We survey drains and air ducts for building owners, and want a small wheeled pipe inspection crawler for our own crews. It runs on a tether and sends live pictures from a fixed camera to the operator.

1. We need 60 a year. A small precision machine shop will make them in lots. It cannot take on injection mould tools, and one fitter assembles each crawler.
2. It must work in round bores from 200 mm upward and on flat duct floors, where it must pass over debris 15 mm high.
3. In a 200 mm bore the camera must look forward from within 5 mm of the pipe's axis. Use our stock head: a plain round shell, 23 mm across and 26 mm long, with a rear lead, 12 V.
4. It must reach 12 m/min on the level with 30 m of tether out, which drags at up to 10 N. Take tyre friction as 0.6 in wet pipe. It must also turn round on a dry floor, at a friction of 0.8.
5. Mass is at most 3 kg, and length at most 320 mm without the tether's plug, to suit our access chambers.
6. Our tether ends in a straight eight-pin, A-coded M12 plug, 15 mm across, with its own sealing nut. A separate strength member ends in a shackle with a 6 mm pin. The tether carries 24 V DC, RS-485 and video. The crawler may draw 30 W.
7. A dead crawler is hauled out by its tether, with up to 200 N and at up to 0.5 m/s. This must not damage it.
8. Sealing is to IP67, in dirty water from 0 to 40 °C. The crew must be able to check tightness before a run, and be warned of a leak during it.
9. Large ducts need extra light. It must tilt at least 5 degrees up and down by hand, and come off without opening the sealed hull.
10. A failed motor must be changeable with hand tools, without heat or a puller.

# The design

The 200 mm bore and the 15 mm of debris set the proportions. I want a chassis 49 mm high, centred on the axles. On 70 mm wheels it would clear only 35 - 24.5 = 10.5 mm, so I take 85 mm tyres. With the axles 42.2 mm up, the floor clears 17.7 mm. The tyres reach 52 mm from the centre plane and ride up the wall of a 200 mm bore, which lifts the crawler about 14 mm. The camera sits 85.2 mm above a flat floor, so it looks out about 99 mm above the invert, within 1 mm of the axis.

I budget 2.15 kg, but a tally of the pieces leans toward 2.4 kg. I therefore check grip at the lower figure and torque at the higher.

**Seven gears between two plates**

Steered wheels lose at once. A tyre turned 20 degrees swings its inner corner to about 24 mm from the centre plane, which leaves less than 49 mm for the chassis, and one gearmotor alone is 49 mm long. So the wheels stay fixed and the crawler steers by skidding, each side driven on its own.

A motor for each wheel puts two 49 mm motors end to end, 98 mm against the 67 mm between the side plates. I use one motor a side, laid crosswise and 56 mm apart along the hull, and gear both wheels of a side together. Both must turn the same way, so the row needs an odd number of gears. Five equal gears over the 160 mm wheelbase would be over 41 mm across, and the cavity is 31 mm high. Seven fit: module 0.8, a 25-tooth pinion, and 35-tooth gears 29.6 mm over the tips, with 0.7 mm to spare above and below.

On a dry floor, half the weight is 11.8 N. With tyres 90.5 mm apart on a 160 mm wheelbase, 0.87 of the friction acts along the wheel, so a turn asks 11.8 × 0.8 × 0.87 × 0.0425 = 0.35 N m a side. The motor is rated at 0.35 N m. Through 35:25 and four meshes at 0.96 that gives 0.41 N m. The drivers limit current to 0.92 A, about 0.6 N m at the motor and 0.7 N m at the far wheel.

At 0.6 N m the pinion's teeth carry 0.6 / 0.010 = 60 N. Over 4.5 mm of face that is 60 / (4.5 × 0.8 × 0.34) = 49 MPa, easy for C45 steel in grease. The gears are turned and hobbed.

Worm gearing would hold on a slope, but it would lock the wheels when a dead crawler is hauled out. Spur gearing lets them turn. The price is that there is no brake, only gear friction and shorted motors.

Each 6 mm axle runs in two 686 bearings, one in a carrier on the side plate and one in a gear plate 5.5 mm inboard. The axle is hardened 420 stainless with a ground 8 mm track for a double-lip seal. Gear plate, motor and idlers form one unit on the side plate, so the whole drive is built and greased on the bench.

**Metal below, print above**

The gears need centres true to hundredths. A printed hull may drift 0.5% with printer scatter and temperature, which is 0.8 mm over the wheelbase. The chassis is therefore milled 6061: floor, deck and two end plates dowelled, screwed and sealed into a frame that is never opened again. Its sides are skimmed flat after the sealant cures, and each side plate closes on a 1.5 mm cord inboard of its screws. The converter is bolted to the floor, which takes its heat.

The housing and cover carry the odd shapes, so they are printed in ASA and sealed with paint. At 60 a year this needs no tool. The housing is located at its front dowel. Its screw holes are drawn out lengthwise by 0.3 to 1.7 mm with distance from there, since at 162.5 mm the drift is 0.8 mm either way. A 2 mm cord in a 1.5 mm groove seals each joint, with 25% nominal squeeze.

The camera has no flange or thread. I pot it in a turned cup whose 9.7 mm neck carries two O-rings in a reamed 10 mm bore. A printed clamp in the neck's flat keeps it in and upright. Camera and cup are replaced as one.

**Tyres, tail and lamp**

Each NBR tyre is clamped between two discs on a notched hub. One compression mould serves all 240 a year.

The M12 connector sits in a milled block that stands 22 mm off the tail, so that fingers reach the plug's nut. The nut locks and seals; a bent stainless latch only guards and steadies the plug. The pull goes elsewhere, to a bent 304 eye on the rear plate. At 200 N straight back its weakest section, through the screw holes, sees 200 × 11.9 / 16.5 = 144 MPa, against a yield near 210. The two dowels that help hold the rear plate would see 200 / 14.1 = 14 MPa if they took it all.

For extra light I fit a sealed rechargeable bicycle lamp in a yoke on the cover. A wired lamp could be switched from the surface, but needs another hole in the hull. The yoke's screws end in blind bosses. The lamp tilts 8 degrees each way before it meets the strap.

**Wires, building and service**

One control board on the deck holds the motor drivers, RS-485, video driver, tilt sensor and pressure sensor. Keyed plugs take the leads of motors, camera, converter and tether; the motor leads rise through a window in the deck. When the crawler is hauled at 0.5 m/s the wheels turn at 112 rpm and the motors at 157, which generates at most 157 / 90 × 12 = 21 V. The drivers bear 45 V, and a diode keeps this off the 12 V supply.

The frame comes first, then the two finished sides, anchor and test valve, housing, camera, tail block, board, cover, lamp and wheels. To change a motor, the fitter takes off the cover, two wheels and one side, then frees the gear plate. The pinion slides off the motor's D-shaft by hand.

**Against the list**

1. Volume and tooling: met, with no injection moulds.
2. Bore and debris: met. Clearance is 17.7 mm, and the tilted lamp stays over 35 mm below the crown of a 200 mm bore.
3. Camera: met, within 1 mm of the axis.
4. Grip is 0.6 × 2.15 × 9.81 = 12.7 N against 10: met. At 10 N each motor gives 0.18 N m and the wheels turn at 52 rpm, or 13.9 m/min. That leaves about 0.07 N m an axle for seal drag, so the speed is met only if the seals drag less, which isn't shown and is still to be tested. Turning asks 0.35 N m plus seal drag, against 0.41 rated and 0.7 at the current limit: met for short turns.
5. Mass is met at either figure; length is met at 274 mm.
6. The tether fits: the 15 mm plug in the latch's 16 mm slot, the 6 mm pin in an 8 mm eye. Motors at their limit, camera and logic take 22.1 + 1.5 + 1.2 = 24.8 W, so 30 W holds if the converter is at least 83% efficient: to be tested.
7. Haul-out: for a straight pull the strength is met by calculation, with a factor of about 1.45 on the eye. Where the tether turns up into the chamber it is missed: at 45 degrees the eye sees 200 × 0.71 × (11.9 + 15.9) / 16.5 = 239 MPa, so it needs thicker plate before release. That the wheels turn the motors, and don't skid, is to be tested; whether the motors bear 157 rpm, against 90 free, must be settled with their maker. Much faster hauling, near 1 m/s, brings the surge clamp into play.
8. IP67 is to be tested; the painted prints and their long cords are the weak spot, and the flatness that keeps the cords squeezed must be worked out. The lamp is rated IPX7, so its dust-tightness is open too. Before a run the hull is drawn down to 850 hPa through the valve, and a pressure rise warns of a leak. The slotted holes cover the temperature range.
9. Light: met, at 8 degrees. It runs only as long as its own cell, and cannot be switched from the surface.
10. Motor change: met, though the side's silicone dabs must be renewed.

design.py (build123d, millimetres) builds the pieces and their assembly, and ends with product, the parts list, where each made piece names the folder of its shop programs. Its other words: bodies: what moves as one, the first standing still; joins: how the copies of a body hold; joints: a tree, each at 0 in the pose drawn; stops: copies that meet at the end of a range; couples: gears, screws, belts and cables; followers: pushed along until they touch; rolls: how it runs on the floor; cables: drawn only; order: each copy with the way it comes from, and how far; show: about six seconds of the product at work; along: threaded on before the wire is fixed; in_place: wound, tied or threaded where it sits; yearly: how many are made in a year; spec: the ratings, loads, sizes and flows of such a product; drives: what moves each axis; tools: tool points with their payload; tolerances: datums, sizes and fits that matter, by piece. Part 1 of 2:

FILE: design.py
"""Four-wheel, skid-steered pipe inspection crawler for bores from 200 mm. The nose points to -y, the left side to +x."""
import functools
import math

from build123d import *


ON = (Align.CENTER, Align.CENTER, Align.MIN)
UNDER = (Align.CENTER, Align.CENTER, Align.MAX)

# Threads, fits and seals
PITCH = {2: 0.4, 2.5: 0.45, 3: 0.5, 4: 0.7, 5: 0.8, 16: 1.5}
CLEAR = {2: 2.4, 2.5: 2.9, 3: 3.4, 4: 4.5}
SUNK_HEAD = 2.24  # ISO 10642: head diameter over thread diameter
INSERT_D, INSERT_L, INSERT_HOLE = 4, 4, 6.5  # M3 heat-set insert, and the depth of its hole
LEAD_IN, PRESS, SLIP, PLAY, REAM_STOCK = 0.3, 0.02, 0.03, 0.04, 0.2
BOND, PRINT_PLAY = 0.1, 0.5  # epoxy's bond line between metals; play across a lying bore that is printed and painted
CORD_D, GROOVE_W, GROOVE_DEPTH = 2, 2.7, 1.5  # sealing cord under printed pieces, and its groove
RING_CORD, RING_WIDTH, RING_DEPTH = 1.5, 2.1, 1.15  # O-ring or cord between machined faces, and its groove

# Chassis: a frame of floor, deck and end plates, closed by two side plates
WHEELBASE = 160
AXLE_Z = 42.2
BODY_L = 203
INNER_HALF = 33.5
CHASSIS_H = 49
RAIL_T = 8  # at the ends of floor and deck
SIDE_L, SIDE_T = 206, 3
END_SETBACK, EDGE = 0.2, 0.4
END_T, REBATE, REBATE_PLAY = 9.5, 1, 0.1  # the end plates stand in rebates
GEAR_NOTCH, GEAR_NOTCH_X, GEAR_NOTCH_DEPTH, GEAR_NOTCH_R = 23, 27.5, 3.7, 3.5  # room for the axle gears in the end plates
FRONT_POCKET, FRONT_POCKET_DEPTH = (40, 18), 6
SIDE_OUT = INNER_HALF + SIDE_T
RAIL_FULL, REBATE_L = RAIL_T + REBATE, END_SETBACK + END_T + REBATE_PLAY
END_H = CHASSIS_H - 2 * RAIL_T
FLOOR_Z, DECK_TOP = AXLE_Z - CHASSIS_H / 2, AXLE_Z + CHASSIS_H / 2
RAIL_V = (CHASSIS_H - RAIL_T) / 2
END_Y = BODY_L / 2 - END_SETBACK - END_T / 2
RAIL_SCREWS_Y = (-90, -32, 32, 90)
FLOOR_DOWELS_Y, DECK_DOWELS_Y = (-64, 64), (-69, 80)  # they locate the side plates and the housing
FRAME_SCREWS_X, FRAME_THREAD, FRAME_DRILL = (-24, 24), 7, 8.5  # through floor and deck into the end plates
EDGE_THREAD, EDGE_DRILL, BLIND_THREAD, BLIND_DRILL = 6, 7, 5.3, 6.4  # depths of blind M3 holes
DOWEL_D, DOWEL_L, DOWEL_PROUD, DOWEL_IN_SIDE, SIDE_SEAT = 3, 8, 3.5, 1.5, 1.9  # ISO 2338
DOWEL_HOLE, DOWEL_SEAT, FLOOR_DOWEL_HOLE = DOWEL_L - DOWEL_PROUD, DOWEL_PROUD + 0.5, DOWEL_L - DOWEL_IN_SIDE
SIDE_SCREWS = [(u, s * RAIL_V) for s in (-1, 1) for u in RAIL_SCREWS_Y]
SIDE_DOWELS = [(u, -RAIL_V) for u in FLOOR_DOWELS_Y]
FRAME_SCREWS = [(x, s * END_Y) for s in (-1, 1) for x in FRAME_SCREWS_X]
FRAME_DOWELS = [(0, s * END_Y) for s in (-1, 1)]
SIDE_SEAL, SIDE_SEAL_R = (196, 34.2), 6  # inboard of all the side plate's screws
FLOOR_POCKET, FLOOR_POCKET_Y, FLOOR_POCKET_DEPTH = (46, 126), -24, 6.5
WINDOW, WINDOW_Y = (35, 131), 9.5  # cable way through the deck
POCKET_R = 7
DECK_SEAL, DECK_SEAL_R = (59, 172), 9
TEST_PORT = (14, 9)  # M5

# Gear train, one a side, in a row along the side plate: all steel, in grease
MODULE, GEAR_TEETH, PINION_TEETH, GEAR_W, PINION_W, BACKLASH = 0.8, 35, 25, 4.5, 5, 0.08
GEAR_STEP, PINION_STEP = MODULE * GEAR_TEETH, MODULE * (GEAR_TEETH + PINION_TEETH) / 2
AXLES_U = (-WHEELBASE / 2, WHEELBASE / 2)
MOTOR_U = AXLES_U[0] + GEAR_STEP + PINION_STEP
IDLERS_U = (MOTOR_U - PINION_STEP, *(MOTOR_U + PINION_STEP + k * GEAR_STEP for k in range(3)))
IDLER_SENSE = (-1, -1, 1, -1)
IDLER_HOLES, IDLER_HOLE_D, IDLER_CIRCLE = 6, 5.5, 15.5
PILLAR_D, PILLAR_L = 6, 5.5
PILLARS = [(u, v) for u in (-66, 66) for v in (-12.2, 12.2)]
GEAR_PLATE_X = INNER_HALF - PILLAR_L
GEAR_BOSS_D, GEAR_BOSS, PINION_GAP = 7.8, (PILLAR_L - GEAR_W) / 2, (PILLAR_L - PINION_W) / 2
GEAR_X = GEAR_PLATE_X + GEAR_BOSS
GEAR_PLATE, GEAR_PLATE_R, GEAR_PLATE_T, GEAR_WEB_T, GEAR_WEB_L = (180, 30.4), 6, 6, 3, 140
PIN_D, BUSH_D, BUSH_L = 4, 6, 5  # the bush stands proud of its idler, and takes its end thrust
MOTOR_D, MOTOR_L, MOTOR_BOSS, MOTOR_SHAFT, MOTOR_SHAFT_L, MOTOR_FLAT, MOTOR_HOLES = 20, 49, 7, 4, 8, 1.5, 15  # 20 mm gearmotor face
MOTOR_X = GEAR_PLATE_X - GEAR_WEB_T
PIN_L = INNER_HALF + DOWEL_IN_SIDE - MOTOR_X
PIN_PRESS = 0.04  # on the idler pin's root, about ISO 286 u8 in the gear plate's H7 hole: this fit alone keeps the pin in
PIN_POSITION, SEAT_POSITION = 0.02, 0.04  # of the idler pins in the gear plate and of their seats in the side plate, so that all four enter

# Axle and its carrier
BEARING_D, BEARING_W, BEARING_RING, BEARING_RELIEF = 13, 5, 8.2, 11  # 686
END_FLOAT = 0.3  # of the outer rings between their shoulders; four machined lengths of +-0.05 make it up
BEARING_SEAT, BEARING_DEPTH = BEARING_D + 0.01, BEARING_W + END_FLOAT / 2  # H7
AXLE_D, TRACK_D, TRACK_LEAD, TRACK_R, GRIND_STOCK = 6, 8, (0.5, 0.85), 0.5, 0.08
KEY_W, KEY_L, KEY_DEPTH, KEYWAY_TO = 2, 5, 1.2, 4  # DIN 6885
HEX_AF, HEX_T, HEX_R, HEX_PLAY = 17, 2, 2.5, 0.06
AXLE_SHORT, AXLE_THREAD, LOCK_THREAD, TAP_ROOM = 0.2, 6, 5.1, 1  # the axle ends short of its inner bearing, so that its screw clamps the rings
AXLE_WASHER_T, AXLE_WASHER_BORE = 3.5, 3.2  # thick, since it bridges the bearing's bore
SEAL_D, SEAL_W, SEAL_SHOULDER, SEAL_SUNK, SEAL_LEAD = 14, 4, 0.7, 0.4, (0.25, 0.7)  # DIN 3760 seat
SEAL_Z = BEARING_DEPTH + SEAL_SHOULDER
SPIGOT_D, CARRIER_D, CARRIER_T, CARRIER_NOSE, CARRIER_L = 16, 34.5, 6, 16, SEAL_Z + SEAL_W + SEAL_SUNK
CARRIER_CIRCLE, CARRIER_RING, CARRIER_THREAD, CARRIER_DRILL = 23, 28, 3.7, 4.5  # the O-ring lies outside the screws
CARRIER_SCREWS = [(CARRIER_CIRCLE / 2 * math.cos(a), CARRIER_CIRCLE / 2 * math.sin(a)) for a in map(math.radians, (90, 210, 330))]

# Wheel, from the centre plane outward
TYRE_D, VALLEY_D, LUGS, LUG_W, LUG_TURN = 85, 78.4, 18, 2.6, 3
TYRE_X, TYRE_W, TYRE_SHOULDER, TYRE_BLEND, TYRE_SQUEEZE = 38.5, 13.5, 3, 1.2, 0.2
PARTING, PARTING_W, PARTING_DEPTH = 5.2, 0.5, 0.35
OUTER_DISC_D, OUTER_DISC_T, INNER_DISC_D, INNER_DISC_T, DISC_CIRCLE = 71, 3.04, 72.5, 1.9, 33
INNER_DISC_X = 38
HUB_D, HUB_W, HUB_RECESS_D, HUB_RECESS, HUB_KEY_D, INNER_CIRCLE = 54, 6.3, 42, 3.3, 7, 48
HUB_X = INNER_DISC_X + INNER_DISC_T
OUTER_DISC_X = HUB_X + HUB_W
AXLE_X = GEAR_PLATE_X - BEARING_W + AXLE_SHORT
AXLE_L, JOURNAL_L, KEY_Z = OUTER_DISC_X - AXLE_X, INNER_HALF + BEARING_W - AXLE_X, GEAR_X + GEAR_W / 2 - AXLE_X
DISC_HOLES = [(DISC_CIRCLE / 2 * math.cos(a), DISC_CIRCLE / 2 * math.sin(a)) for a in map(math.radians, range(0, 360, 90))]
INNER_HOLES = [(INNER_CIRCLE / 2 * math.cos(a), INNER_CIRCLE / 2 * math.sin(a)) for a in map(math.radians, range(45, 360, 90))]
TRAIN_TURN = (86, 101)
WHEEL_TEETH = ((0, 2), (21, 0))

# Housing and top cover
HOUSING_H, SHOULDER_H, SEAM = 33, 18.4, 0.4
HOUSING_HALF, CORNER_R, TOP_R = 36.5, 3.5, 3
BULGE_HALF, BULGE_Y, BULGE_ROOT_Y = 51, 32, 43
COVER_FRONT, COVER_REAR = -73, 83
ARCH_DEPTH = 1.5
ROOF_T, RIM_T, BASE_T, LIP_T, LIP_PLAY = 3, 6.5, 3, 5.4, 0.3
ROOF_BAYS_Y, ROOF_BAY = (-11, 17, 45), 24  # between them, under the lamp and at both ends the cover keeps the thickness of its rim
LIP_LINE = [(16.5, -68.5), (30.8, -54.2), (30.8, -32), (44.8, -18), (44.8, 18), (30.8, 32), (30.8, 65), (16.8, 79)]
LIP_R, BRIDGE_W, BRIDGE_L = 6, 30, 182
COAMING_X, COAMING_L, COAMING_H = LIP_LINE[2][0], -2 * LIP_LINE[2][1], 14  # carries the wall on over the deck's gasket
OPENING, OPENING_Y = (54, 124), 6
HOUSING_TOP = DECK_TOP + HOUSING_H
LIP_H = HOUSING_H - RIM_T
END_SCREWS = [(x, y) for y in (-93.5, 93.5) for x in (-18, 18)]
END_BORE_D, END_SEAT = 7.5, 15
COVER_SCREWS = [(s * x, y) for x, y in ((30.5, -67), (46, -29), (46, 29), (30.5, 77)) for s in (-1, 1)]
COVER_BORE_D, COVER_SEAT = 6.5, 6.2
COVER_PLAY, COVER_STRETCH = 0.5, 0.3  # round the lip and at both ends, and along the screw holes: room for the scatter of two prints, and for their paint
LUG_X, LUGS_Y = 23, (-48, 4, 56)
LUG_SCREWS = [(s * LUG_X, y) for y in LUGS_Y for s in (-1, 1)]
LUG_SIZE, LUG_H, PAD_D = 9, 4.5, 8
DRIFT, WIDE_CLEAR = 0.005, 3.6  # the print against the deck, either way: 0.3% off the printer and 0.2% over 30 K; ISO 273 coarse hole for M3
WASHER_D, SMALL_WASHER_D, WASHER_T = 7, 6, 0.5  # M3

# Camera
CAMERA_D, CAMERA_L, CAMERA_H = 23, 26, 18.5
SLEEVE_D, SLEEVE_BORE = 24.8, CAMERA_D + 2 * BOND
SLEEVE_FLOOR, NECK_D, NECK_L, NECK_BORE, NECK_FLAT, NECK_ROOM = 1.3, 9.7, 20, 4, 3.5, 0.6
NECK_SEAT, NECK_LEAD = 10, (0.5, 1.3)  # the reamed bore that the neck's O-rings seal in
NECK_RING, NECK_ROOT, NECK_RINGS = 7.5, 7.6, (3.2, 6.2)  # squeezed 20% in the bare bore, 25% in the painted one
SLEEVE_L, NOSE_L = CAMERA_L + SLEEVE_FLOOR, BODY_L / 2 + LIP_LINE[0][1] + LIP_T / 2
LED_CIRCLE, LED_D, LED_STEP, WINDOW_D = 18.2, 3.4, 26, 11
CLAMP_Y, CLAMP_W, CLAMP_SCREWS_X, CLAMP_CROWN, CLAMP_EAR, CLAMP_PLAY, SADDLE_H = -60.5, 9, (-11, 11), 7.5, 4, 0.1, 18
CAMERA_Z, SADDLE_Z, CLAMP_AT = DECK_TOP + CAMERA_H, DECK_TOP + SADDLE_H, BODY_L / 2 + CLAMP_Y

# Lamp, yoke and foot
LAMP_Y, PIVOT_H, LAMP_TILT = -31.5, 24.8, 8
LAMP_W, LAMP_H, LAMP_R, LAMP_FRONT, LAMP_REAR = 32, 32, 9, 47, 44
LAMP_WALL, VISOR_L, VISOR_Z, BUTTON_Y, BUTTON_D = 1.5, 3.5, 4, -27, 12
LENS_T, OPTIC_D, OPTIC_L, TAIL_CAP = 2, 23, 13, 2.5
FLUTES, FLUTE_STEP, FLUTE_W, FLUTE_DEPTH = 13, 1.6, 0.4, 0.2
CELL_D, CELL_L, DRIVER_Y, DRIVER_T = 18.4, 65, 10.3, 1.2  # 18650 cell
CELL_FRONT = TAIL_CAP - LAMP_REAR + CELL_L
FOOT_D, FOOT_H, PUCK_D, PUCK_H = 35, 6, 27, 0.6
YOKE_T, YOKE_W, YOKE_TIP_R = 2.66, 9, 1
YOKE_HALF = LAMP_W / 2 + WASHER_T
YOKE_DROP = LAMP_H / 2 / math.cos(math.radians(LAMP_TILT)) + YOKE_W / 2 * math.tan(math.radians(LAMP_TILT))  # the lamp meets the strap at full tilt
YOKE_SEAT, YOKE_SEAT_L, FOOT_SCREWS_X = PIVOT_H - YOKE_DROP - YOKE_T, 29, (-4, 4)
PIVOT_Z = HOUSING_TOP + PIVOT_H

# Tail: connector body, and the latch that guards the tether's plug
SOCKET_H = 16.8
SOCKET_W, SOCKET_T, SOCKET_L, SOCKET_R = 35, 31, 22, 2
FLANGE_W, FLANGE_T, FLANGE_R, PILOT_D, PILOT_L, TUNNEL_D, TUNNEL_L = 60, 5, 5, 18, 4, 12, 28
FLANGE_SCREWS = [(x, v) for x in (-25.5, 25.5) for v in (-8, 8)]
FLANGE_RING = 20  # bore of the O-ring round the pilot
PORT_D, PORT_L, PORT_THREAD = 16, 8, 10.5  # M16 x 1.5 port of a front-mounted M12 connector
CONNECTOR_D, CONNECTOR_L, CONNECTOR_HEX, CONNECTOR_HEX_T = 12, 15, 22, 4  # IEC 61076-2-101
LATCH_T, LATCH_R, LATCH_HALF, LATCH_LOW, LATCH_WEB = 1.21, 1.21, 19.5, 8, 10
LATCH_TOP, LATCH_BRIDGE, LATCH_SHOULDER_R = 15.3, 33, 5
TAB_W, TAB_BEND, TAB_L, TAB_LEAN, TAB_R = 17, 19, 6.5, 25, 2
LATCH_SLOT = 16  # straddles the body of a straight M12 plug, 15 across
LATCH_Y, LATCH_ARM, LATCH_TAIL, LATCH_LEG, LATCH_SHOULDER, LATCH_OPEN = 119, 28, 8.5, 9, 4, 90
STOP_PIN_D, STOP_PIN_L = 4, 10  # ISO 2338
DETENT_ARM, DETENT_EDGE, DETENT_LOBE = 11, 1.2, (4, 3.5)  # a ball plunger catches behind a lobe of each leg, and presses the shut latch on its stop
PLUNGER_D, PLUNGER_L, PLUNGER_BALL, PLUNGER_STROKE, PLUNGER_GAP, PLUNGER_THREAD, PLUNGER_DRILL = 5, 12, 3, 0.9, 0.24, 13, 14.5
STOP_OFFSET, STOP_PIN_HOLE = (LATCH_LEG + STOP_PIN_D) / 2, STOP_PIN_L - LATCH_HALF + SOCKET_W / 2
PLUNGER_X = LATCH_HALF - LATCH_T - PLUNGER_GAP
BALL_X = LATCH_HALF - LATCH_T - math.sqrt(PLUNGER_BALL ** 2 / 4 - DETENT_EDGE ** 2)
BALL_SPARE = PLUNGER_X + PLUNGER_STROKE - PLUNGER_BALL / 2 - BALL_X
SOCKET_Z, LATCH_AT = DECK_TOP + SOCKET_H, LATCH_Y - BODY_L / 2
ANCHOR_T, ANCHOR_W, ANCHOR_H, ANCHOR_L, ANCHOR_EYE, ANCHOR_EYE_AT = 2.28, 28, 6, 26, 8, 17
ANCHOR_SCREWS_X, ANCHOR_V, ANCHOR_DROP, ANCHOR_R = (-8, 8), -3, 13, 3
ANCHOR_THREAD, ANCHOR_DRILL = 6.8, 7.9

# Electrics
BOARD, BOARD_T, BOARD_R = (51, 84), 1.6, 3
BOARD_Y, BOARD_NOTCH = LUGS_Y[1], 8.4  # it is notched for the middle lug screws
SPACER_D, SPACER_BORE, SPACER_L, SPACER_SEAT, SPACER_PLAY = 6, 3.2, 6.5, 1, 0.1
BOARD_HOLES = [(x, y) for y in (-38, 38) for x in (-21.5, 21.5)]
BOARD_SCREWS = [(x, y + BOARD_Y) for x, y in BOARD_HOLES]
BOARD_Z = DECK_TOP - SPACER_SEAT + SPACER_L
PLUGS = {"Left motor plug": (-9, -37, 6), "Camera plug": (14, -27, 4), "Right motor plug": (9.5, 37, 6), "Tether plug": (-8.5, 37, 8), "Converter plug": (-18, 27, 3)}  # JST PH: x, y, poles
PLUG_PITCH, PLUG_H = 2, 8
CONVERTER, CONVERTER_Y, CONVERTER_SCREWS_X, CONVERTER_EAR = (21, 26, 14), 60, (-13.5, 13.5), 2  # it lifts out through the deck's window


def tapped(d, thread, drilled):
    """A blind tapped hole at the current locations."""
    Cylinder(d / 2, thread, align=UNDER, mode=Mode.SUBTRACT)
    Cylinder((d - PITCH[d]) / 2, drilled, align=UNDER, mode=Mode.SUBTRACT)


def mouth(d):
    """The lead-in of a hole at the current locations."""
    Cone(d / 2, d / 2 + LEAD_IN, LEAD_IN, align=UNDER, mode=Mode.SUBTRACT)


def seat(d, depth):
    """A bore with its lead-in, down from the current locations."""
    cut(d, depth)
    mouth(d)


def reamed(d, depth, fit=-PRESS):
    """A blind hole for a dowel at the current locations."""
    seat(d + fit, depth)
    cut(d - REAM_STOCK, depth + 0.6)


def countersunk(d, depth):
    """A hole for an ISO 10642 screw at the current locations."""
    Cylinder(CLEAR[d] / 2, depth, align=UNDER, mode=Mode.SUBTRACT)
    Cone(d / 2, SUNK_HEAD * d / 2, (SUNK_HEAD - 1) * d / 2, align=UNDER, mode=Mode.SUBTRACT)


def cut(d, depth):
    """A plain hole, down from the current locations."""
    Cylinder(d / 2, depth, align=UNDER, mode=Mode.SUBTRACT)


def polar(radius, degrees):
    return radius * math.cos(math.radians(degrees)), radius * math.sin(math.radians(degrees))


def d_section(d, flat):
    """A round with a flat, which faces +X."""
    with BuildSketch() as section:
        Circle(d / 2)
        with Locations((flat + d / 2, 0)):
            Rectangle(d, d, mode=Mode.SUBTRACT)
    return section.sketch


def hexagon(across, radius):
    """A milled hexagon, with round corners."""
    with BuildSketch() as section:
        RegularPolygon(across / 2, 6, major_radius=False)
        fillet(section.vertices(), radius)
    return section.sketch


def seal_line(size, radius, out=0.0):
    """The rounded rectangle that a gasket follows, moved outward."""
    with BuildSketch() as line:
        RectangleRounded(size[0] + 2 * out, size[1] + 2 * out, radius + out)
    return line.sketch


def turned(*outline):
    """A half section, as (radius, z), to revolve about Z."""
    with BuildSketch(Plane.XZ) as section:
        with BuildLine():
            Polyline(*outline, close=True)
        make_face()
    return section.sketch


def make_side_plate():
    """X runs along the chassis, Z outward from the inner face. Inside its gasket only the carriers and their screws pass through."""
    with BuildPart() as plate:
        Box(SIDE_L, CHASSIS_H, SIDE_T, align=ON)
        with Locations([(u, v, SIDE_T) for u, v in SIDE_SCREWS]):
            countersunk(3, SIDE_T)
        extrude(seal_line(SIDE_SEAL, SIDE_SEAL_R, RING_WIDTH / 2) - seal_line(SIDE_SEAL, SIDE_SEAL_R, -RING_WIDTH / 2), amount=RING_DEPTH, mode=Mode.SUBTRACT)
        with Locations(PILLARS):  # they carry the gear plate
            Cylinder(PILLAR_D / 2, PILLAR_L, align=UNDER)
        with Locations([Plane((u, v, -PILLAR_L), z_dir=(0, 0, -1)) for u, v in PILLARS]):
            tapped(3, EDGE_THREAD, EDGE_DRILL)
        with Locations([(u, 0, SIDE_T) for u in AXLES_U]):  # carrier seats
            seat(SPIGOT_D, SIDE_T)
        with Locations([Plane((u + a, b, 0), z_dir=(0, 0, -1)) for u in AXLES_U for a, b in CARRIER_SCREWS]):
            countersunk(2.5, SIDE_T)
        with Locations([Plane((u, 0, 0), z_dir=(0, 0, -1)) for u in IDLERS_U]):
            seat(PIN_D, SIDE_SEAT)
        with Locations([Plane((u, v, 0), z_dir=(0, 0, -1)) for u, v in SIDE_DOWELS]):
            seat(DOWEL_D + PLAY, SIDE_SEAT)
    return plate.part


@functools.cache
def rail():
    """What floor and deck share: the bar, its rebates, and the holes for end and side plates. Z points inward from the outer face."""
    with BuildPart() as bar:
        Box(2 * INNER_HALF, BODY_L, RAIL_T, align=ON)
        Box(2 * INNER_HALF, BODY_L - 2 * REBATE_L, RAIL_FULL, align=ON)
        with Locations([Plane((s * INNER_HALF, y, RAIL_T / 2), z_dir=(s, 0, 0)) for s in (-1, 1) for y in RAIL_SCREWS_Y]):
            tapped(3, EDGE_THREAD, EDGE_DRILL)
        with Locations([Plane((x, y, 0), z_dir=(0, 0, -1)) for x, y in FRAME_SCREWS]):
            countersunk(3, RAIL_T)
        with Locations([(x, y, RAIL_T) for x, y in FRAME_DOWELS]):
            reamed(DOWEL_D, DOWEL_SEAT, SLIP)
    return bar.part


def make_floor():
    with BuildPart() as floor:
        add(rail())
        chamfer(floor.edges().filter_by(Axis.X).filter_by(lambda e: abs(e.center().Y) > BODY_L / 2 - EDGE).group_by(Axis.Z)[-1], EDGE)
        with BuildSketch(Plane.XY.offset(RAIL_FULL)):
            with Locations((0, FLOOR_POCKET_Y)):
                RectangleRounded(*FLOOR_POCKET, POCKET_R)
        extrude(amount=-FLOOR_POCKET_DEPTH, mode=Mode.SUBTRACT)
        with Locations([(x, CONVERTER_Y, RAIL_FULL) for x in CONVERTER_SCREWS_X]):
            tapped(3, BLIND_THREAD, BLIND_DRILL)
        with Locations([Plane((s * INNER_HALF, y, RAIL_T / 2), z_dir=(s, 0, 0)) for s in (-1, 1) for y in FLOOR_DOWELS_Y]):
            reamed(DOWEL_D, FLOOR_DOWEL_HOLE)
    return floor.part


def make_deck():
    """Z = 0 is the top."""
    with BuildPart() as deck:
        add(rail(), rotation=(0, 180, 0))
        with BuildSketch():
            with Locations((0, WINDOW_Y)):
                RectangleRounded(*WINDOW, POCKET_R)
        extrude(amount=-RAIL_FULL, mode=Mode.SUBTRACT)
        extrude(seal_line(DECK_SEAL, DECK_SEAL_R, GROOVE_W / 2) - seal_line(DECK_SEAL, DECK_SEAL_R, -GROOVE_W / 2), amount=-GROOVE_DEPTH, mode=Mode.SUBTRACT)
        with Locations(END_SCREWS):  # blind, since they lie outside the gasket
            tapped(3, BLIND_THREAD, BLIND_DRILL)
        with Locations(LUG_SCREWS + BOARD_SCREWS):
            cut(3, RAIL_FULL)
        with Locations(BOARD_SCREWS):
            cut(SPACER_D + SPACER_PLAY, SPACER_SEAT)
        with Locations([(0, y) for y in DECK_DOWELS_Y]):
            reamed(DOWEL_D, DOWEL_HOLE)
    return deck.part


@functools.cache
def end_plate():
    """What front and rear plate share. Z points out of the chassis, Y up."""
    with BuildPart() as plate:
        Box(2 * INNER_HALF, END_H, END_T)
        chamfer(plate.edges().group_by(Axis.Z)[-1], EDGE)
        with BuildSketch(Plane.XY.offset(-END_T / 2)):
            with Locations([(s * (GEAR_NOTCH_X + GEAR_NOTCH / 2), 0) for s in (-1, 1)]):
                RectangleRounded(GEAR_NOTCH, GEAR_NOTCH, GEAR_NOTCH_R)
        extrude(amount=GEAR_NOTCH_DEPTH, mode=Mode.SUBTRACT)
        with Locations([Plane((x, s * END_H / 2, 0), z_dir=(0, s, 0)) for s in (-1, 1) for x in FRAME_SCREWS_X]):
            tapped(3, FRAME_THREAD, FRAME_DRILL)
        with Locations([Plane((0, s * END_H / 2, 0), z_dir=(0, s, 0)) for s in (-1, 1)]):
            reamed(DOWEL_D, DOWEL_HOLE)
    return plate.part


def make_front_plate():
    with BuildPart() as plate:
        add(end_plate())
        with BuildSketch(Plane.XY.offset(-END_T / 2)):
            RectangleRounded(*FRONT_POCKET, GEAR_NOTCH_R)
        extrude(amount=FRONT_POCKET_DEPTH, mode=Mode.SUBTRACT)
    return plate.part


def make_rear_plate():
    with BuildPart() as plate:
        add(end_plate())
        with Locations((*TEST_PORT, END_T / 2)):
            cut(5, END_T)
        with Locations([(x, ANCHOR_V, END_T / 2) for x in ANCHOR_SCREWS_X]):
            tapped(4, ANCHOR_THREAD, ANCHOR_DRILL)
    return plate.part


def tread(tip_in=0.0, valley_in=0.0):
    """The tyre's outline: round-nosed cross lugs with scooped valleys between them."""
    tip, valley, step = TYRE_D / 2 - tip_in, VALLEY_D / 2 - valley_in, 360 / LUGS
    flank, half = tip - LUG_W / 3, math.degrees(LUG_W / TYRE_D)
    scoop = [(flank, half), (valley + 0.4 * (flank - valley), 0.165 * step), (valley + 0.08 * (flank - valley), 0.31 * step)]
    with BuildSketch() as outline:
        with BuildLine():
            for a in (LUG_TURN + k * step for k in range(LUGS)):
                ThreePointArc(polar(flank, a - half), polar(tip, a), polar(flank, a + half))
                Spline(*(polar(r, a + b) for r, b in scoop), polar(valley, a + step / 2), *(polar(r, a + step - b) for r, b in scoop[::-1]))
        make_face()
    return outline.sketch


def make_tyre():
    """Z points outward from the inner face."""
    web_from, web_to = HUB_X - TYRE_X - TYRE_SQUEEZE, OUTER_DISC_X - TYRE_X + TYRE_SQUEEZE
    shoulder = [(TYRE_W - TYRE_SHOULDER, 0, 0), (TYRE_W - TYRE_SHOULDER / 3, 0.2, 0.6), (TYRE_W, 1.1, 1.9)]
    blend = [(0, 0.9, 0.5), (TYRE_BLEND / 3, 0.3, 0.15), (TYRE_BLEND, 0, 0)]
    with BuildPart() as tyre:
        loft([Plane.XY.offset(z) * tread(tip_in, valley_in) for z, tip_in, valley_in in blend])
        extrude(Plane.XY.offset(TYRE_BLEND) * tread(), amount=PARTING - TYRE_BLEND)
        extrude(Plane.XY.offset(PARTING) * tread(0.1, PARTING_DEPTH), amount=PARTING_W)
        extrude(Plane.XY.offset(PARTING + PARTING_W) * tread(), amount=TYRE_W - TYRE_SHOULDER - PARTING - PARTING_W)
        loft([Plane.XY.offset(z) * tread(tip_in, valley_in) for z, tip_in, valley_in in shoulder])
        Cylinder(INNER_DISC_D / 2 + 0.1, web_from, align=ON, mode=Mode.SUBTRACT)
        with Locations((0, 0, TYRE_W)):
            cut(OUTER_DISC_D + 0.4, TYRE_W - web_to)
        extrude(hub_outline(), amount=TYRE_W, mode=Mode.SUBTRACT)
    return tyre.part


def hub_outline():
    with BuildSketch() as outline:
        Circle(HUB_D / 2)
        with PolarLocations(HUB_D / 2, 4):
            Circle(HUB_KEY_D / 2, mode=Mode.SUBTRACT)
    return outline.sketch


def make_outer_disc():
    with BuildPart() as disc:
        Cylinder(OUTER_DISC_D / 2, OUTER_DISC_T, align=ON)
        with Locations((0, 0, OUTER_DISC_T)):
            cut(CLEAR[3], OUTER_DISC_T)
            with Locations(DISC_HOLES):
                cut(3, OUTER_DISC_T)
    return disc.part


def make_inner_disc():
    with BuildPart() as disc:
        Cylinder(INNER_DISC_D / 2, INNER_DISC_T, align=ON)
        Hole(HUB_RECESS_D / 2)
        with Locations([Plane((x, y, 0), z_dir=(0, 0, -1)) for x, y in INNER_HOLES]):
            countersunk(2, INNER_DISC_T)
    return disc.part


@functools.cache
def skin():
    """The outside of housing and cover together, standing on the deck."""
    half = [(HOUSING_HALF, -BODY_L / 2), (HOUSING_HALF, -BULGE_ROOT_Y), (BULGE_HALF, -BULGE_Y), (BULGE_HALF, BULGE_Y), (HOUSING_HALF, BULGE_ROOT_Y), (HOUSING_HALF, BODY_L / 2)]
    with BuildPart() as body:
        with BuildSketch() as plan:
            Polygon(*half, *((-x, y) for x, y in half[::-1]), align=None)
            fillet(plan.vertices().filter_by(lambda v: abs(v.X) > HOUSING_HALF or abs(v.Y) > BULGE_ROOT_Y), CORNER_R)
        extrude(amount=HOUSING_H)
        fillet(body.edges().group_by(Axis.Z)[-1], TOP_R)
    return body.part


def lip(out=0.0, bridged=False):
    """The line of the cover's gasket, moved outward; bridged, it runs on into nose and tail."""
    with BuildSketch() as plan:
        Polygon(*LIP_LINE, *((-x, y) for x, y in LIP_LINE[::-1]), align=None)
        fillet(plan.vertices(), LIP_R)
        if out:
            offset(amount=out)
        if bridged:
            Rectangle(BRIDGE_W + 2 * out, BRIDGE_L)
    return plan.sketch


def long_holes(places, d):
    """Holes in the housing, each the longer the further it lies from the front dowel, so that the print can grow and shrink on the deck."""
    with BuildSketch() as holes:
        for x, y in places:
            with Locations((x, y)):
                SlotCenterToCenter(math.ceil(20 * DRIFT * abs(y - DECK_DOWELS_Y[0])) / 10, d, rotation=90)
    return holes.sketch


def make_housing():
    """Nose, tail and the tub between them, with the lip that the cover closes on."""
    nose, tail = Plane((0, -BODY_L / 2, CAMERA_H), (1, 0, 0), (0, -1, 0)), Plane((0, BODY_L / 2, SOCKET_H), (-1, 0, 0), (0, 1, 0))
    with BuildPart() as housing:
        add(skin())
        with Locations((0, (COVER_FRONT + COVER_REAR) / 2, SHOULDER_H)):
            Box(2 * BULGE_HALF + 2, COVER_REAR - COVER_FRONT, HOUSING_H, align=ON, mode=Mode.SUBTRACT)
        for y0, y1 in ((COVER_FRONT, -BULGE_ROOT_Y), (BULGE_ROOT_Y, COVER_REAR)):  # wheel arches
            with Locations([(s * HOUSING_HALF, (y0 + y1) / 2, 0) for s in (-1, 1)]):
                Box(2 * ARCH_DEPTH, y1 - y0, SHOULDER_H, align=ON, mode=Mode.SUBTRACT)
        extrude(lip(LIP_T / 2, bridged=True), amount=LIP_H)
        extrude(Plane.XY.offset(BASE_T) * lip(-LIP_T / 2), amount=HOUSING_H, mode=Mode.SUBTRACT)
        extrude(Plane.XY.offset(LIP_H) * (lip(GROOVE_W / 2) - lip(-GROOVE_W / 2)), amount=-GROOVE_DEPTH, mode=Mode.SUBTRACT)  # the gasket lies in it, face up
        with Locations([(s * COAMING_X, 0) for s in (-1, 1)]):
            Box(LIP_T, COAMING_L, COAMING_H, align=ON)
        with BuildSketch():  # opening over the deck
            with Locations((0, OPENING_Y)):
                RectangleRounded(*OPENING, POCKET_R)
        extrude(amount=BASE_T, mode=Mode.SUBTRACT)
        with BuildSketch():  # screw lugs
            with Locations([(x + math.copysign(LUG_SIZE / 4, x), y) for x, y in LUG_SCREWS]):
                SlotOverall(1.5 * LUG_SIZE, LUG_SIZE)
        extrude(amount=LUG_H)
        with Locations([(x, y, SHOULDER_H) for x, y in COVER_SCREWS]):  # pads that the cover's screws clamp on
            Cylinder(PAD_D / 2, SEAM, align=ON)
        with Locations((0, CLAMP_Y - 1, 0)):  # camera saddle
            Box(2 * CLAMP_SCREWS_X[1] + CLAMP_W, CLAMP_W + 2, SADDLE_H, align=ON)
        with Locations(nose):
            seat(SLEEVE_D + PRINT_PLAY, SLEEVE_L)
            cut(NECK_SEAT, NOSE_L)
        with Locations(nose.offset(-SLEEVE_L)):  # lead-in for the O-rings
            Cone(NECK_SEAT / 2, NECK_SEAT / 2 + NECK_LEAD[0], NECK_LEAD[1], align=UNDER, mode=Mode.SUBTRACT)
        with Locations(nose.offset(-NOSE_L)):  # the saddle's trough
            cut(NECK_D + NECK_ROOM, NECK_L)
        with Locations(tail):  # seat of the socket body's pilot, and the way for its leads
            seat(PILOT_D + PRINT_PLAY, PILOT_L + 0.5)
            cut(TUNNEL_D, TUNNEL_L)
            with Locations(FLANGE_SCREWS):
                cut(INSERT_D, INSERT_HOLE)
        extrude(Plane.XY.offset(END_SEAT) * long_holes(END_SCREWS, END_BORE_D), amount=HOUSING_H, mode=Mode.SUBTRACT)
        extrude(long_holes(END_SCREWS, WIDE_CLEAR), amount=END_SEAT, mode=Mode.SUBTRACT)
        extrude(long_holes(LUG_SCREWS, WIDE_CLEAR), amount=LUG_H, mode=Mode.SUBTRACT)
        with Locations([(x, y, SHOULDER_H + SEAM) for x, y in COVER_SCREWS] + [(x, CLAMP_Y, SADDLE_H) for x in CLAMP_SCREWS_X]):
            cut(INSERT_D, INSERT_HOLE)
        with Locations([Plane((0, y, 0), z_dir=(0, 0, -1)) for y in DECK_DOWELS_Y]):
            seat(DOWEL_D + LIP_PLAY, DOWEL_SEAT)
        extrude(long_holes([(0, DECK_DOWELS_Y[1])], DOWEL_D + LIP_PLAY), amount=DOWEL_SEAT, mode=Mode.SUBTRACT)
    return housing.part


def make_top_cover():
    with BuildPart() as cover:
        add(skin())
        with Locations((0, (COVER_FRONT + COVER_REAR) / 2, SHOULDER_H + SEAM)):
            Box(2 * BULGE_HALF + 2, COVER_REAR - COVER_FRONT - 2 * COVER_PLAY, HOUSING_H, align=ON, mode=Mode.INTERSECT)
        extrude(lip(LIP_T / 2 + COVER_PLAY, bridged=True), amount=LIP_H, mode=Mode.SUBTRACT)
        with BuildSketch(Plane.XY.offset(LIP_H)):
            with Locations([(0, y) for y in ROOF_BAYS_Y]):
                Rectangle(2 * BULGE_HALF, ROOF_BAY)
            add(lip(-LIP_T / 2), mode=Mode.INTERSECT)
        extrude(amount=RIM_T - ROOF_T, mode=Mode.SUBTRACT)
        for d, z in ((COVER_BORE_D, SHOULDER_H + COVER_SEAT), (WIDE_CLEAR, SHOULDER_H)):  # counterbores and screw holes
            with BuildSketch(Plane.XY.offset(z)):
                with Locations(COVER_SCREWS):
                    SlotCenterToCenter(COVER_STRETCH, d, rotation=90)
            extrude(amount=HOUSING_H, mode=Mode.SUBTRACT)
        with Locations([(x, LAMP_Y, HOUSING_H) for x in FOOT_SCREWS_X]):  # blind bosses under the lamp foot
            Cylinder(LUG_SIZE / 2, INSERT_HOLE + 1.5, align=UNDER)
            cut(INSERT_D, INSERT_HOLE)
    return cover.part


def make_camera_sleeve():
    """A cup that the plain camera head is potted in. Its neck carries the O-rings, the clamp's flat and the lead. Z = 0 is the nose."""
    bore, outside, neck, end = SLEEVE_BORE / 2, SLEEVE_D / 2, NECK_D / 2, -SLEEVE_L - NECK_L
    with BuildPart() as sleeve:
        revolve(turned((bore + LEAD_IN, 0), (outside, 0), (outside, LEAD_IN - SLEEVE_L), (outside - LEAD_IN, -SLEEVE_L), (neck, -SLEEVE_L), (neck, end + LEAD_IN), (neck - LEAD_IN, end),
                       (0, end), (0, -CAMERA_L), (bore, -CAMERA_L), (bore, -LEAD_IN)), Axis.Z)
        with Locations(Plane((0, 0, end), z_dir=(0, 0, -1))):
            seat(NECK_BORE, NECK_L + SLEEVE_FLOOR)
        with BuildSketch(Plane.XZ):  # O-ring grooves
            with Locations([(NECK_ROOT / 2, -SLEEVE_L - z) for z in NECK_RINGS]):
                Rectangle(RING_CORD, RING_WIDTH, align=(Align.MIN, Align.CENTER))
        revolve(axis=Axis.Z, mode=Mode.SUBTRACT)
        with Locations((0, neck + NECK_FLAT, -CLAMP_AT)):  # the flat that keeps the camera in and upright
            Box(NECK_D, NECK_D, CLAMP_W, mode=Mode.SUBTRACT)
    return sleeve.part


def make_lamp_foot():
    with BuildPart() as foot:
        Cylinder(FOOT_D / 2, FOOT_H, align=ON)
        fillet(foot.edges().sort_by(Axis.Z)[-1], 1)
        Cylinder(PUCK_D / 2, FOOT_H + PUCK_H, align=ON)
        with Locations((0, 0, YOKE_SEAT)):  # channel that keys the yoke
            Box(YOKE_SEAT_L, YOKE_W + LIP_PLAY, FOOT_H, align=ON, mode=Mode.SUBTRACT)
        with Locations([(x, 0, FOOT_H) for x in FOOT_SCREWS_X]):
            cut(CLEAR[3], FOOT_H)
    return foot.part


def yoke_strip(length):
    """The yoke's strip, with a point beyond each of two pivots that lie so far apart on X."""
    half = YOKE_W / 2
    shoulder = length / 2 + half * math.tan(math.radians(22.5))
    with BuildSketch() as strip:
        Polygon((shoulder, -half), (shoulder + half, 0), (shoulder, half), (-shoulder, half), (-shoulder - half, 0), (-shoulder, -half), align=None)
        fillet(strip.vertices().filter_by(lambda v: abs(v.Y) > half / 2), half)
        fillet(strip.vertices().filter_by(lambda v: abs(v.Y) < half / 2), YOKE_TIP_R)
    return strip.sketch


def make_yoke():
    """A bent strap that hugs the lamp. The origin is the pivot."""
    with BuildPart() as yoke:
        with BuildSketch(Plane.XZ):
            RectangleRounded(2 * (YOKE_HALF + YOKE_T), 2 * (YOKE_DROP + YOKE_T), LAMP_R + YOKE_T)
            RectangleRounded(2 * YOKE_HALF, 2 * YOKE_DROP, LAMP_R, mode=Mode.SUBTRACT)
        extrude(amount=YOKE_W / 2, both=True)
        with BuildSketch(Plane.YZ):
            with Locations((0, -PIVOT_H / 2)):
                add(yoke_strip(PIVOT_H), rotation=90)
        extrude(amount=LAMP_W, both=True, mode=Mode.INTERSECT)
        with Locations([(x, 0, -YOKE_DROP) for x in FOOT_SCREWS_X]):
            countersunk(3, YOKE_T)
        Cylinder(CLEAR[3] / 2, 2 * LAMP_W, rotation=(0, 90, 0), mode=Mode.SUBTRACT)
    return yoke.part


# The lamp is a bought unit. Its parts share one origin, the pivot, with Z along the beam and Y up.
def lamp_section(inset):
    with BuildSketch() as section:
        RectangleRounded(LAMP_W - 2 * inset, LAMP_H - 2 * inset, LAMP_R - inset)
    return section.sketch


def make_lamp_shell():
    with BuildPart() as shell:
        extrude(Plane.XY.offset(-LAMP_REAR) * lamp_section(0), amount=LAMP_REAR + LAMP_FRONT + VISOR_L)
        fillet(shell.edges().group_by(Axis.Z)[0], 1)
        extrude(Plane.XY.offset(-LAMP_REAR) * lamp_section(LAMP_WALL), amount=LAMP_REAR + LAMP_FRONT + VISOR_L, mode=Mode.SUBTRACT)
        with BuildSketch(Plane.YZ):  # the visor stays
            Polygon((-LAMP_H, LAMP_FRONT), (VISOR_Z, LAMP_FRONT), (VISOR_Z + VISOR_L, LAMP_FRONT + VISOR_L), (-LAMP_H, LAMP_FRONT + VISOR_L), align=None)
        extrude(amount=LAMP_W, both=True, mode=Mode.SUBTRACT)
        with Locations([Plane((s * LAMP_W / 2, 0, 0), z_dir=(s, 0, 0)) for s in (-1, 1)]):
            Cylinder(4, 6.5, align=UNDER)
            cut(3, 6)
        with Locations(Plane((0, LAMP_H / 2, -BUTTON_Y), z_dir=(0, 1, 0))):
            cut(BUTTON_D, LAMP_WALL)
    return shell.part


def make_lamp_lens():
    """The front glass, with its raised optic, fluted both ways, and the well in front of the LED."""
    with BuildPart() as lens:
        extrude(Plane.XY.offset(LAMP_FRONT - LENS_T) * lamp_section(LAMP_WALL), amount=LENS_T)
        extrude(Plane.XY.offset(LAMP_FRONT) * lamp_section(2 * LAMP_WALL + 0.3), amount=-0.6, mode=Mode.SUBTRACT)
        with Locations((0, 0, LAMP_FRONT)):
            Cylinder(OPTIC_D / 2, LENS_T, align=UNDER)
            cut(OPTIC_D / 2, 0.75 * LENS_T)
            with GridLocations(FLUTE_STEP, 0, FLUTES, 1):
                Box(FLUTE_W, OPTIC_D, 2 * FLUTE_DEPTH, align=UNDER, mode=Mode.SUBTRACT)
            with GridLocations(0, FLUTE_STEP, 1, FLUTES):
                Box(OPTIC_D, FLUTE_W, FLUTE_DEPTH, align=UNDER, mode=Mode.SUBTRACT)
    return lens.part


def make_lamp_reflector():
    front = LAMP_FRONT - LENS_T
    with BuildPart() as reflector:
        extrude(Plane.XY.offset(front) * lamp_section(LAMP_WALL), amount=-1)
        with Locations((0, 0, front)):
            Cone(4, OPTIC_D / 2 + 1, OPTIC_L, align=UNDER)
            Cone(3, OPTIC_D / 2, OPTIC_L, align=UNDER, mode=Mode.SUBTRACT)
    return reflector.part


def make_lamp_led_board():
    back = LAMP_FRONT - LENS_T - OPTIC_L
    with BuildPart() as board:
        extrude(Plane.XY.offset(back) * lamp_section(LAMP_WALL), amount=-2)
        with Locations((0, 0, back)):
            Box(3.5, 3.5, 1, align=ON)
    return board.part


def make_lamp_driver():
    with BuildPart() as driver:
        with Locations((0, DRIVER_Y, LAMP_FRONT - LENS_T - OPTIC_L - 2)):
            Box(20, DRIVER_T, 40, align=UNDER)
        with Locations((0, LAMP_H / 2 - LAMP_WALL - 1.8, -BUTTON_Y)):
            Box(5, 3.6, 5)
    return driver.part


def make_lamp_cell():
    with BuildPart() as cell:
        with Locations((0, 0, CELL_FRONT)):
            Cylinder(CELL_D / 2, CELL_L, align=UNDER)
    return cell.part


def make_lamp_tail_cap():
    with BuildPart() as cap:
        extrude(Plane.XY.offset(-LAMP_REAR) * lamp_section(LAMP_WALL), amount=TAIL_CAP)
    return cap.part


def make_lamp_button():
    with BuildPart() as button:
        with Locations(Plane((0, LAMP_H / 2 - LAMP_WALL, -BUTTON_Y), z_dir=(0, 1, 0))):
            Cylinder(BUTTON_D / 2, LAMP_WALL + 0.4, align=ON)
        fillet(button.edges().sort_by(Axis.Y)[-1], 0.4)
    return button.part


# The camera is a bought unit with a plain round shell. Its face lies at z = 0 and looks along +Z.
LEDS = [polar(LED_CIRCLE / 2, side + (k - 2.5) * LED_STEP) for side in (0, 180) for k in range(6)]


def make_camera_head():
    with BuildPart() as head:
        Cylinder(CAMERA_D / 2, CAMERA_L, align=UNDER)
        chamfer(head.edges().filter_by(GeomType.CIRCLE), 0.3)
        Cylinder(WINDOW_D / 2 + 1.5, 0.4, align=ON)
        Cylinder(WINDOW_D / 2, 4, mode=Mode.SUBTRACT)
        add(make_camera_window(), mode=Mode.SUBTRACT)
        add(make_camera_leds(), mode=Mode.SUBTRACT)
        with Locations(LEDS):
            cut(LED_D, 1.5)
    return head.part


def make_camera_window():
    with BuildPart() as window:
        Cylinder(WINDOW_D / 2, 2, align=UNDER)
        with Locations((0, 0, -1)):  # its rim, behind the bezel
            Cylinder(WINDOW_D / 2 + 0.8, 1, align=UNDER)
        Cylinder(WINDOW_D / 4, 0.4, mode=Mode.SUBTRACT)
        Cylinder(WINDOW_D / 8, 0.8, mode=Mode.SUBTRACT)
    return window.part


def make_camera_leds():
    with BuildPart() as leds:
        with Locations((0, 0, -1.5)):  # their ring-shaped board
            Cylinder((LED_CIRCLE + LED_D) / 2 + 0.1, 0.8, align=UNDER)
            cut(LED_CIRCLE - LED_D - 0.2, 0.8)
            with Locations(LEDS):
                Cylinder(LED_D / 2, 1.2, align=ON)
    return leds.part


def make_socket_body():
    """Holds the connector clear of the tail, where fingers reach the coupling nut of a standard M12 lead. Z points rearward, Y up."""
    with BuildPart() as body:
        with BuildSketch():
            RectangleRounded(FLANGE_W, SOCKET_T, FLANGE_R)
        extrude(amount=FLANGE_T)
        with BuildSketch():
            RectangleRounded(SOCKET_W, SOCKET_T, SOCKET_R)
        extrude(amount=SOCKET_L)
        Cylinder(PILOT_D / 2, PILOT_L, align=UNDER)
        with BuildSketch():  # groove for the O-ring against the tail
            Circle(FLANGE_RING / 2 + GROOVE_W)
            Circle(FLANGE_RING / 2, mode=Mode.SUBTRACT)
        extrude(amount=GROOVE_DEPTH, mode=Mode.SUBTRACT)
        with Locations((0, 0, SOCKET_L)):
            tapped(PORT_D, PORT_THREAD, SOCKET_L + PILOT_L)
            cut(PORT_D + 2 * RING_WIDTH, RING_DEPTH)
        with Locations([(x, v, FLANGE_T) for x, v in FLANGE_SCREWS]):
            cut(CLEAR[3], FLANGE_T)
        with Locations([Plane((s * SOCKET_W / 2, 0, LATCH_AT), z_dir=(s, 0, 0)) for s in (-1, 1)]):
            tapped(3, BLIND_THREAD, BLIND_DRILL)
        with Locations([Plane((s * SOCKET_W / 2, -DETENT_ARM, LATCH_AT), z_dir=(s, 0, 0)) for s in (-1, 1)]):
            tapped(PLUNGER_D, PLUNGER_THREAD, PLUNGER_DRILL)
        with Locations(Plane((SOCKET_W / 2, STOP_OFFSET, LATCH_AT - STOP_OFFSET), z_dir=(1, 0, 0))):
            reamed(STOP_PIN_D, STOP_PIN_HOLE)
    return body.part

def latch_leg():
    """A leg seen from the side: X runs forward from the gate's inner face, Y up from the pivot."""
    half, nose, catch, lobe = LATCH_LEG / 2, LATCH_ARM + LATCH_TAIL, LATCH_ARM + DETENT_EDGE, -DETENT_ARM - DETENT_LOBE[1]
    with BuildSketch() as leg:
        Polygon((LATCH_R, -LATCH_LOW), (catch, -LATCH_LOW), (catch, lobe), (catch + DETENT_LOBE[0], lobe),
                (nose, -half), (nose, half), (LATCH_ARM - DETENT_ARM, half), (LATCH_LEG, LATCH_WEB), (LATCH_R, LATCH_WEB), align=None)
        fillet(leg.vertices().filter_by(lambda v: v.X > LATCH_R), 1.5)
        with Locations((LATCH_ARM, 0)):
            Circle(LATCH_SHOULDER / 2 + 0.1, mode=Mode.SUBTRACT)
    return leg.sketch


def latch_gate():
    """The flat gate between the legs' bends and the tab's. It guards and steadies the plug, which its own nut locks and seals."""
    with BuildSketch() as gate:
        Rectangle(LATCH_BRIDGE, LATCH_TOP, align=(Align.CENTER, Align.MIN))
        fillet(gate.vertices().group_by(Axis.Y)[-1], LATCH_SHOULDER_R)
        with Locations((0, -LATCH_LOW)):
            Rectangle(2 * (LATCH_HALF - LATCH_T - LATCH_R), LATCH_WEB + LATCH_LOW, align=(Align.CENTER, Align.MIN))
        Rectangle(TAB_W, TAB_BEND, align=(Align.CENTER, Align.MIN))
        fillet([gate.vertices().sort_by_distance((s * TAB_W / 2, LATCH_TOP, 0))[0] for s in (-1, 1)], TAB_R)
        with Locations((0, -LATCH_SLOT / 2)):
            SlotCenterToCenter(LATCH_SLOT, LATCH_SLOT, rotation=90, mode=Mode.SUBTRACT)
    return gate.sketch


def make_latch_lever():
    """Z points forward from the gate's outer face, Y up from the pivot."""
    bend_x, bend_z = LATCH_HALF - LATCH_T - LATCH_R, LATCH_T + LATCH_R
    tab = Plane((0, TAB_BEND, -LATCH_R)).rotated((-TAB_LEAN, 0, 0))
    with BuildPart() as lever:
        with BuildSketch(Plane.XZ.offset(LATCH_LOW)):
            with Locations((bend_x, bend_z)):
                Circle(LATCH_R + LATCH_T)
                Circle(LATCH_R, mode=Mode.SUBTRACT)
                Rectangle(bend_z, bend_z, align=(Align.MIN, Align.MAX), mode=Mode.INTERSECT)
        extrude(amount=-LATCH_WEB - LATCH_LOW)
        extrude(Plane((LATCH_HALF, 0, LATCH_T), (0, 0, 1), (-1, 0, 0)) * latch_leg(), amount=LATCH_T)
        mirror(about=Plane.YZ)
        extrude(latch_gate(), amount=LATCH_T)
        with BuildSketch(Plane.XZ.offset(-TAB_BEND)):
            Rectangle(TAB_W, LATCH_T, align=(Align.CENTER, Align.MIN))
        revolve(axis=Axis(tab.origin, (-1, 0, 0)), revolution_arc=TAB_LEAN)
        with BuildSketch(tab.offset(LATCH_R)) as thumb:
            Rectangle(TAB_W, TAB_L, align=(Align.CENTER, Align.MIN))
            fillet(thumb.vertices().group_by(Axis.Y)[-1], TAB_R)
        extrude(amount=LATCH_T)
    return lever.part


def make_tether_anchor():
    """A bent eye for the tether's strength member. Z points rearward from the rear plate, Y up from its screws."""
    with BuildPart() as anchor:
        with BuildSketch(Plane.YZ) as angle:
            with Locations((-ANCHOR_DROP, 0)):
                Rectangle(ANCHOR_DROP + ANCHOR_H, ANCHOR_T, align=Align.MIN)
                Rectangle(ANCHOR_T, ANCHOR_L, align=Align.MIN)
            fillet(angle.vertices().sort_by_distance((-ANCHOR_DROP + ANCHOR_T, ANCHOR_T, 0))[0], ANCHOR_T)
            fillet(angle.vertices().sort_by_distance((-ANCHOR_DROP, 0, 0))[0], 2 * ANCHOR_T)
        extrude(amount=ANCHOR_W / 2, both=True)
        fillet(anchor.edges().filter_by(Axis.Y).group_by(Axis.Z)[-1], ANCHOR_EYE)
        fillet(anchor.edges().filter_by(Axis.Z).group_by(Axis.Y)[-1], ANCHOR_R)
        with Locations([(x, 0, ANCHOR_T) for x in ANCHOR_SCREWS_X]):
            cut(CLEAR[4], ANCHOR_T)
        with Locations(Plane((0, -ANCHOR_DROP, ANCHOR_EYE_AT), z_dir=(0, -1, 0))):
            cut(ANCHOR_EYE, ANCHOR_T)
    return anchor.part


def make_camera_clamp():
    """A cap that lies in the flat of the sleeve's neck: it keeps the camera in and upright, without pushing it off centre. The origin lies on the camera's axis."""
    foot = SADDLE_H - CAMERA_H
    with BuildPart() as clamp:
        with BuildSketch(Plane.XZ):
            Circle(CLAMP_CROWN)
            with Locations((0, foot)):
                Rectangle(2 * CLAMP_SCREWS_X[1] + CLAMP_W, CLAMP_EAR, align=(Align.CENTER, Align.MIN))
                Rectangle(4 * NECK_D, NECK_D, align=(Align.CENTER, Align.MAX), mode=Mode.SUBTRACT)
            add(d_section(NECK_D + NECK_ROOM, NECK_FLAT + CLAMP_PLAY), rotation=90, mode=Mode.SUBTRACT)
        extrude(amount=CLAMP_W / 2 - 2 * CLAMP_PLAY, both=True)
        with Locations([(x, 0, foot + CLAMP_EAR) for x in CLAMP_SCREWS_X]):
            cut(CLEAR[3], CLAMP_EAR)
    return clamp.part


def make_gear_plate():
    """Carries motor, idler pins and inner bearings. Z = 0 is the face toward the gears."""
    with BuildPart() as plate:
        with BuildSketch():
            RectangleRounded(*GEAR_PLATE, GEAR_PLATE_R)
        extrude(amount=-GEAR_PLATE_T)
        with Locations((0, 0, -GEAR_WEB_T)):
            Box(GEAR_WEB_L, CHASSIS_H, GEAR_PLATE_T, align=UNDER, mode=Mode.SUBTRACT)
        with Locations([(u, 0) for u in AXLES_U]):
            seat(BEARING_SEAT, BEARING_DEPTH)
            cut(BEARING_RELIEF, GEAR_PLATE_T)
        with Locations([(u, 0) for u in IDLERS_U]):
            seat(PIN_D, GEAR_WEB_T)
        with Locations(PILLARS):
            cut(CLEAR[3], GEAR_WEB_T)
        with Locations(Plane((MOTOR_U, 0, -GEAR_WEB_T), z_dir=(0, 0, -1))):
            seat(MOTOR_BOSS + PLAY, GEAR_WEB_T)
        with Locations((MOTOR_U, 0)):
            with GridLocations(0, MOTOR_HOLES, 1, 2):
                countersunk(2.5, GEAR_WEB_T)
    return plate.part


def make_spacer():
    with BuildPart() as spacer:
        Cylinder(SPACER_D / 2, SPACER_L, align=ON)
        Hole(SPACER_BORE / 2)
    return spacer.part


def make_bearing_carrier():
    """Z = 0 lies flush with the inside of the side plate. The bearing goes in from there, the seal from the nose; the screw holes are blind."""
    spigot, flange, bearing, seal = (SPIGOT_D - SLIP) / 2, SIDE_T + CARRIER_T, BEARING_SEAT / 2, SEAL_D / 2
    with BuildPart() as carrier:
        revolve(turned((bearing + LEAD_IN, 0), (spigot - LEAD_IN, 0), (spigot, LEAD_IN), (spigot, SIDE_T), (CARRIER_D / 2, SIDE_T), (CARRIER_D / 2, flange), (CARRIER_NOSE / 2, flange),
                       (CARRIER_NOSE / 2, CARRIER_L), (seal + SEAL_LEAD[0], CARRIER_L), (seal, CARRIER_L - SEAL_LEAD[1]), (seal, SEAL_Z), (BEARING_RELIEF / 2, SEAL_Z),
                       (BEARING_RELIEF / 2, BEARING_DEPTH), (bearing, BEARING_DEPTH), (bearing, LEAD_IN)), Axis.Z)
        with BuildSketch(Plane.XY.offset(SIDE_T)):
            Circle(CARRIER_RING / 2 + RING_WIDTH)
            Circle(CARRIER_RING / 2, mode=Mode.SUBTRACT)
        extrude(amount=RING_DEPTH, mode=Mode.SUBTRACT)
        with Locations([Plane((u, v, SIDE_T), z_dir=(0, 0, -1)) for u, v in CARRIER_SCREWS]):
            tapped(2.5, CARRIER_THREAD, CARRIER_DRILL)
    return carrier.part


def axle_flange():
    return hexagon(HEX_AF - HEX_PLAY, HEX_R + 0.5)


def make_axle():
    """Z points outward from the inner end. It goes in from outside, so that only its lead-in and its hard, ground track meet the seal. The wheel is drawn onto its hexagon flange."""
    journal, track, flange = AXLE_D / 2, TRACK_D / 2, AXLE_L - HEX_T
    with BuildPart() as axle:
        revolve(turned((0, 0), (journal - LEAD_IN, 0), (journal, LEAD_IN), (journal, JOURNAL_L), (track - TRACK_LEAD[0], JOURNAL_L), (track, JOURNAL_L + TRACK_LEAD[1]), (track, flange), (0, flange)), Axis.Z)
        extrude(Plane.XY.offset(flange) * axle_flange(), amount=HEX_T)
        chamfer(axle.edges().group_by(Axis.Z)[-1], LEAD_IN)
        fillet(axle.edges().filter_by(GeomType.CIRCLE).filter_by(lambda e: abs(e.radius - track) < 0.01).sort_by(Axis.Z)[-1], TRACK_R)
        with BuildSketch(Plane.YZ.offset(journal)):
            with Locations((0, KEY_Z)):
                SlotOverall(KEY_L, KEY_W - PRESS, rotation=90)
        extrude(amount=-KEY_DEPTH, mode=Mode.SUBTRACT)
        with Locations((0, 0, AXLE_L)):
            tapped(3, AXLE_THREAD, AXLE_THREAD + TAP_ROOM)
        with Locations(Plane((0, 0, 0), z_dir=(0, 0, -1))):
            tapped(3, LOCK_THREAD, LOCK_THREAD + TAP_ROOM)
    return axle.part


def make_axle_washer():
    """Takes the screw's force out to the bearing's inner ring. It is as wide as the gear's boss on the ring's other side."""
    with BuildPart() as washer:
        Cylinder(GEAR_BOSS_D / 2, AXLE_WASHER_T, align=ON)
        Hole(AXLE_WASHER_BORE / 2)
    return washer.part


def make_idler_pin():
    """Pressed into the gear plate; the running clearance of a stock bush comes off its journal."""
    root, journal = (PIN_D + PIN_PRESS) / 2, (PIN_D - PLAY) / 2
    with BuildPart() as pin:
        revolve(turned((0, 0), (root - LEAD_IN, 0), (root, LEAD_IN), (root, GEAR_WEB_T), (journal, GEAR_WEB_T), (journal, PIN_L - LEAD_IN), (journal - LEAD_IN, PIN_L), (0, PIN_L)), Axis.Z)
    return pin.part


def make_hub():
    with BuildPart() as hub:
        extrude(hub_outline(), amount=HUB_W)
        Cylinder(HUB_RECESS_D / 2, HUB_RECESS, align=ON, mode=Mode.SUBTRACT)
        extrude(hexagon(HEX_AF, HEX_R), amount=HUB_W, mode=Mode.SUBTRACT)
        chamfer(hub.edges().filter_by(lambda e: abs(e.center().Z - HUB_RECESS) < 0.01 and e.length < HEX_AF), LEAD_IN)
        with Locations([Plane((x, y, HUB_RECESS), z_dir=(0, 0, -1)) for x, y in DISC_HOLES]):
            countersunk(3, HUB_W)
        with Locations([(x, y, HUB_W) for x, y in INNER_HOLES]):
            cut(2, HUB_W)
    return hub.part


def involute_gear(teeth):
    """Spur gear outline, 20 degrees, with a tooth on +X."""
    pitch, angle = MODULE * teeth / 2, math.radians(20)
    base, tip, root = pitch * math.cos(angle), pitch + MODULE, pitch - 1.25 * MODULE
    inv = lambda a: math.tan(a) - a
    half = lambda r: math.degrees((math.pi * MODULE / 2 - BACKLASH) / (2 * pitch) + inv(angle) - inv(math.acos(min(base / r, 1))))
    with BuildSketch() as gear:
        with BuildLine():
            for a in (k * 360 / teeth for k in range(teeth)):
                ThreePointArc(*(polar(r, a - half(r)) for r in (root, pitch, tip)))
                Line(polar(tip, a - half(tip)), polar(tip, a + half(tip)))
                ThreePointArc(*(polar(r, a + half(r)) for r in (tip, pitch, root)))
                Line(polar(root, a + half(root)), polar(root, a + 360 / teeth - half(root)))
        make_face()
    return gear.sketch


def make_axle_gear():
    """Its bosses are clamped between the inner rings of the two bearings."""
    with BuildPart() as gear:
        extrude(involute_gear(GEAR_TEETH), amount=GEAR_W)
        with Locations((0, 0, GEAR_W / 2)):
            Cylinder(GEAR_BOSS_D / 2, PILLAR_L)
        with Locations((0, 0, GEAR_W + GEAR_BOSS)):
            seat(AXLE_D + SLIP, PILLAR_L)
        with Locations((KEYWAY_TO / 2, 0, GEAR_W / 2)):
            Box(KEYWAY_TO, KEY_W + SLIP, PILLAR_L, mode=Mode.SUBTRACT)
    return gear.part
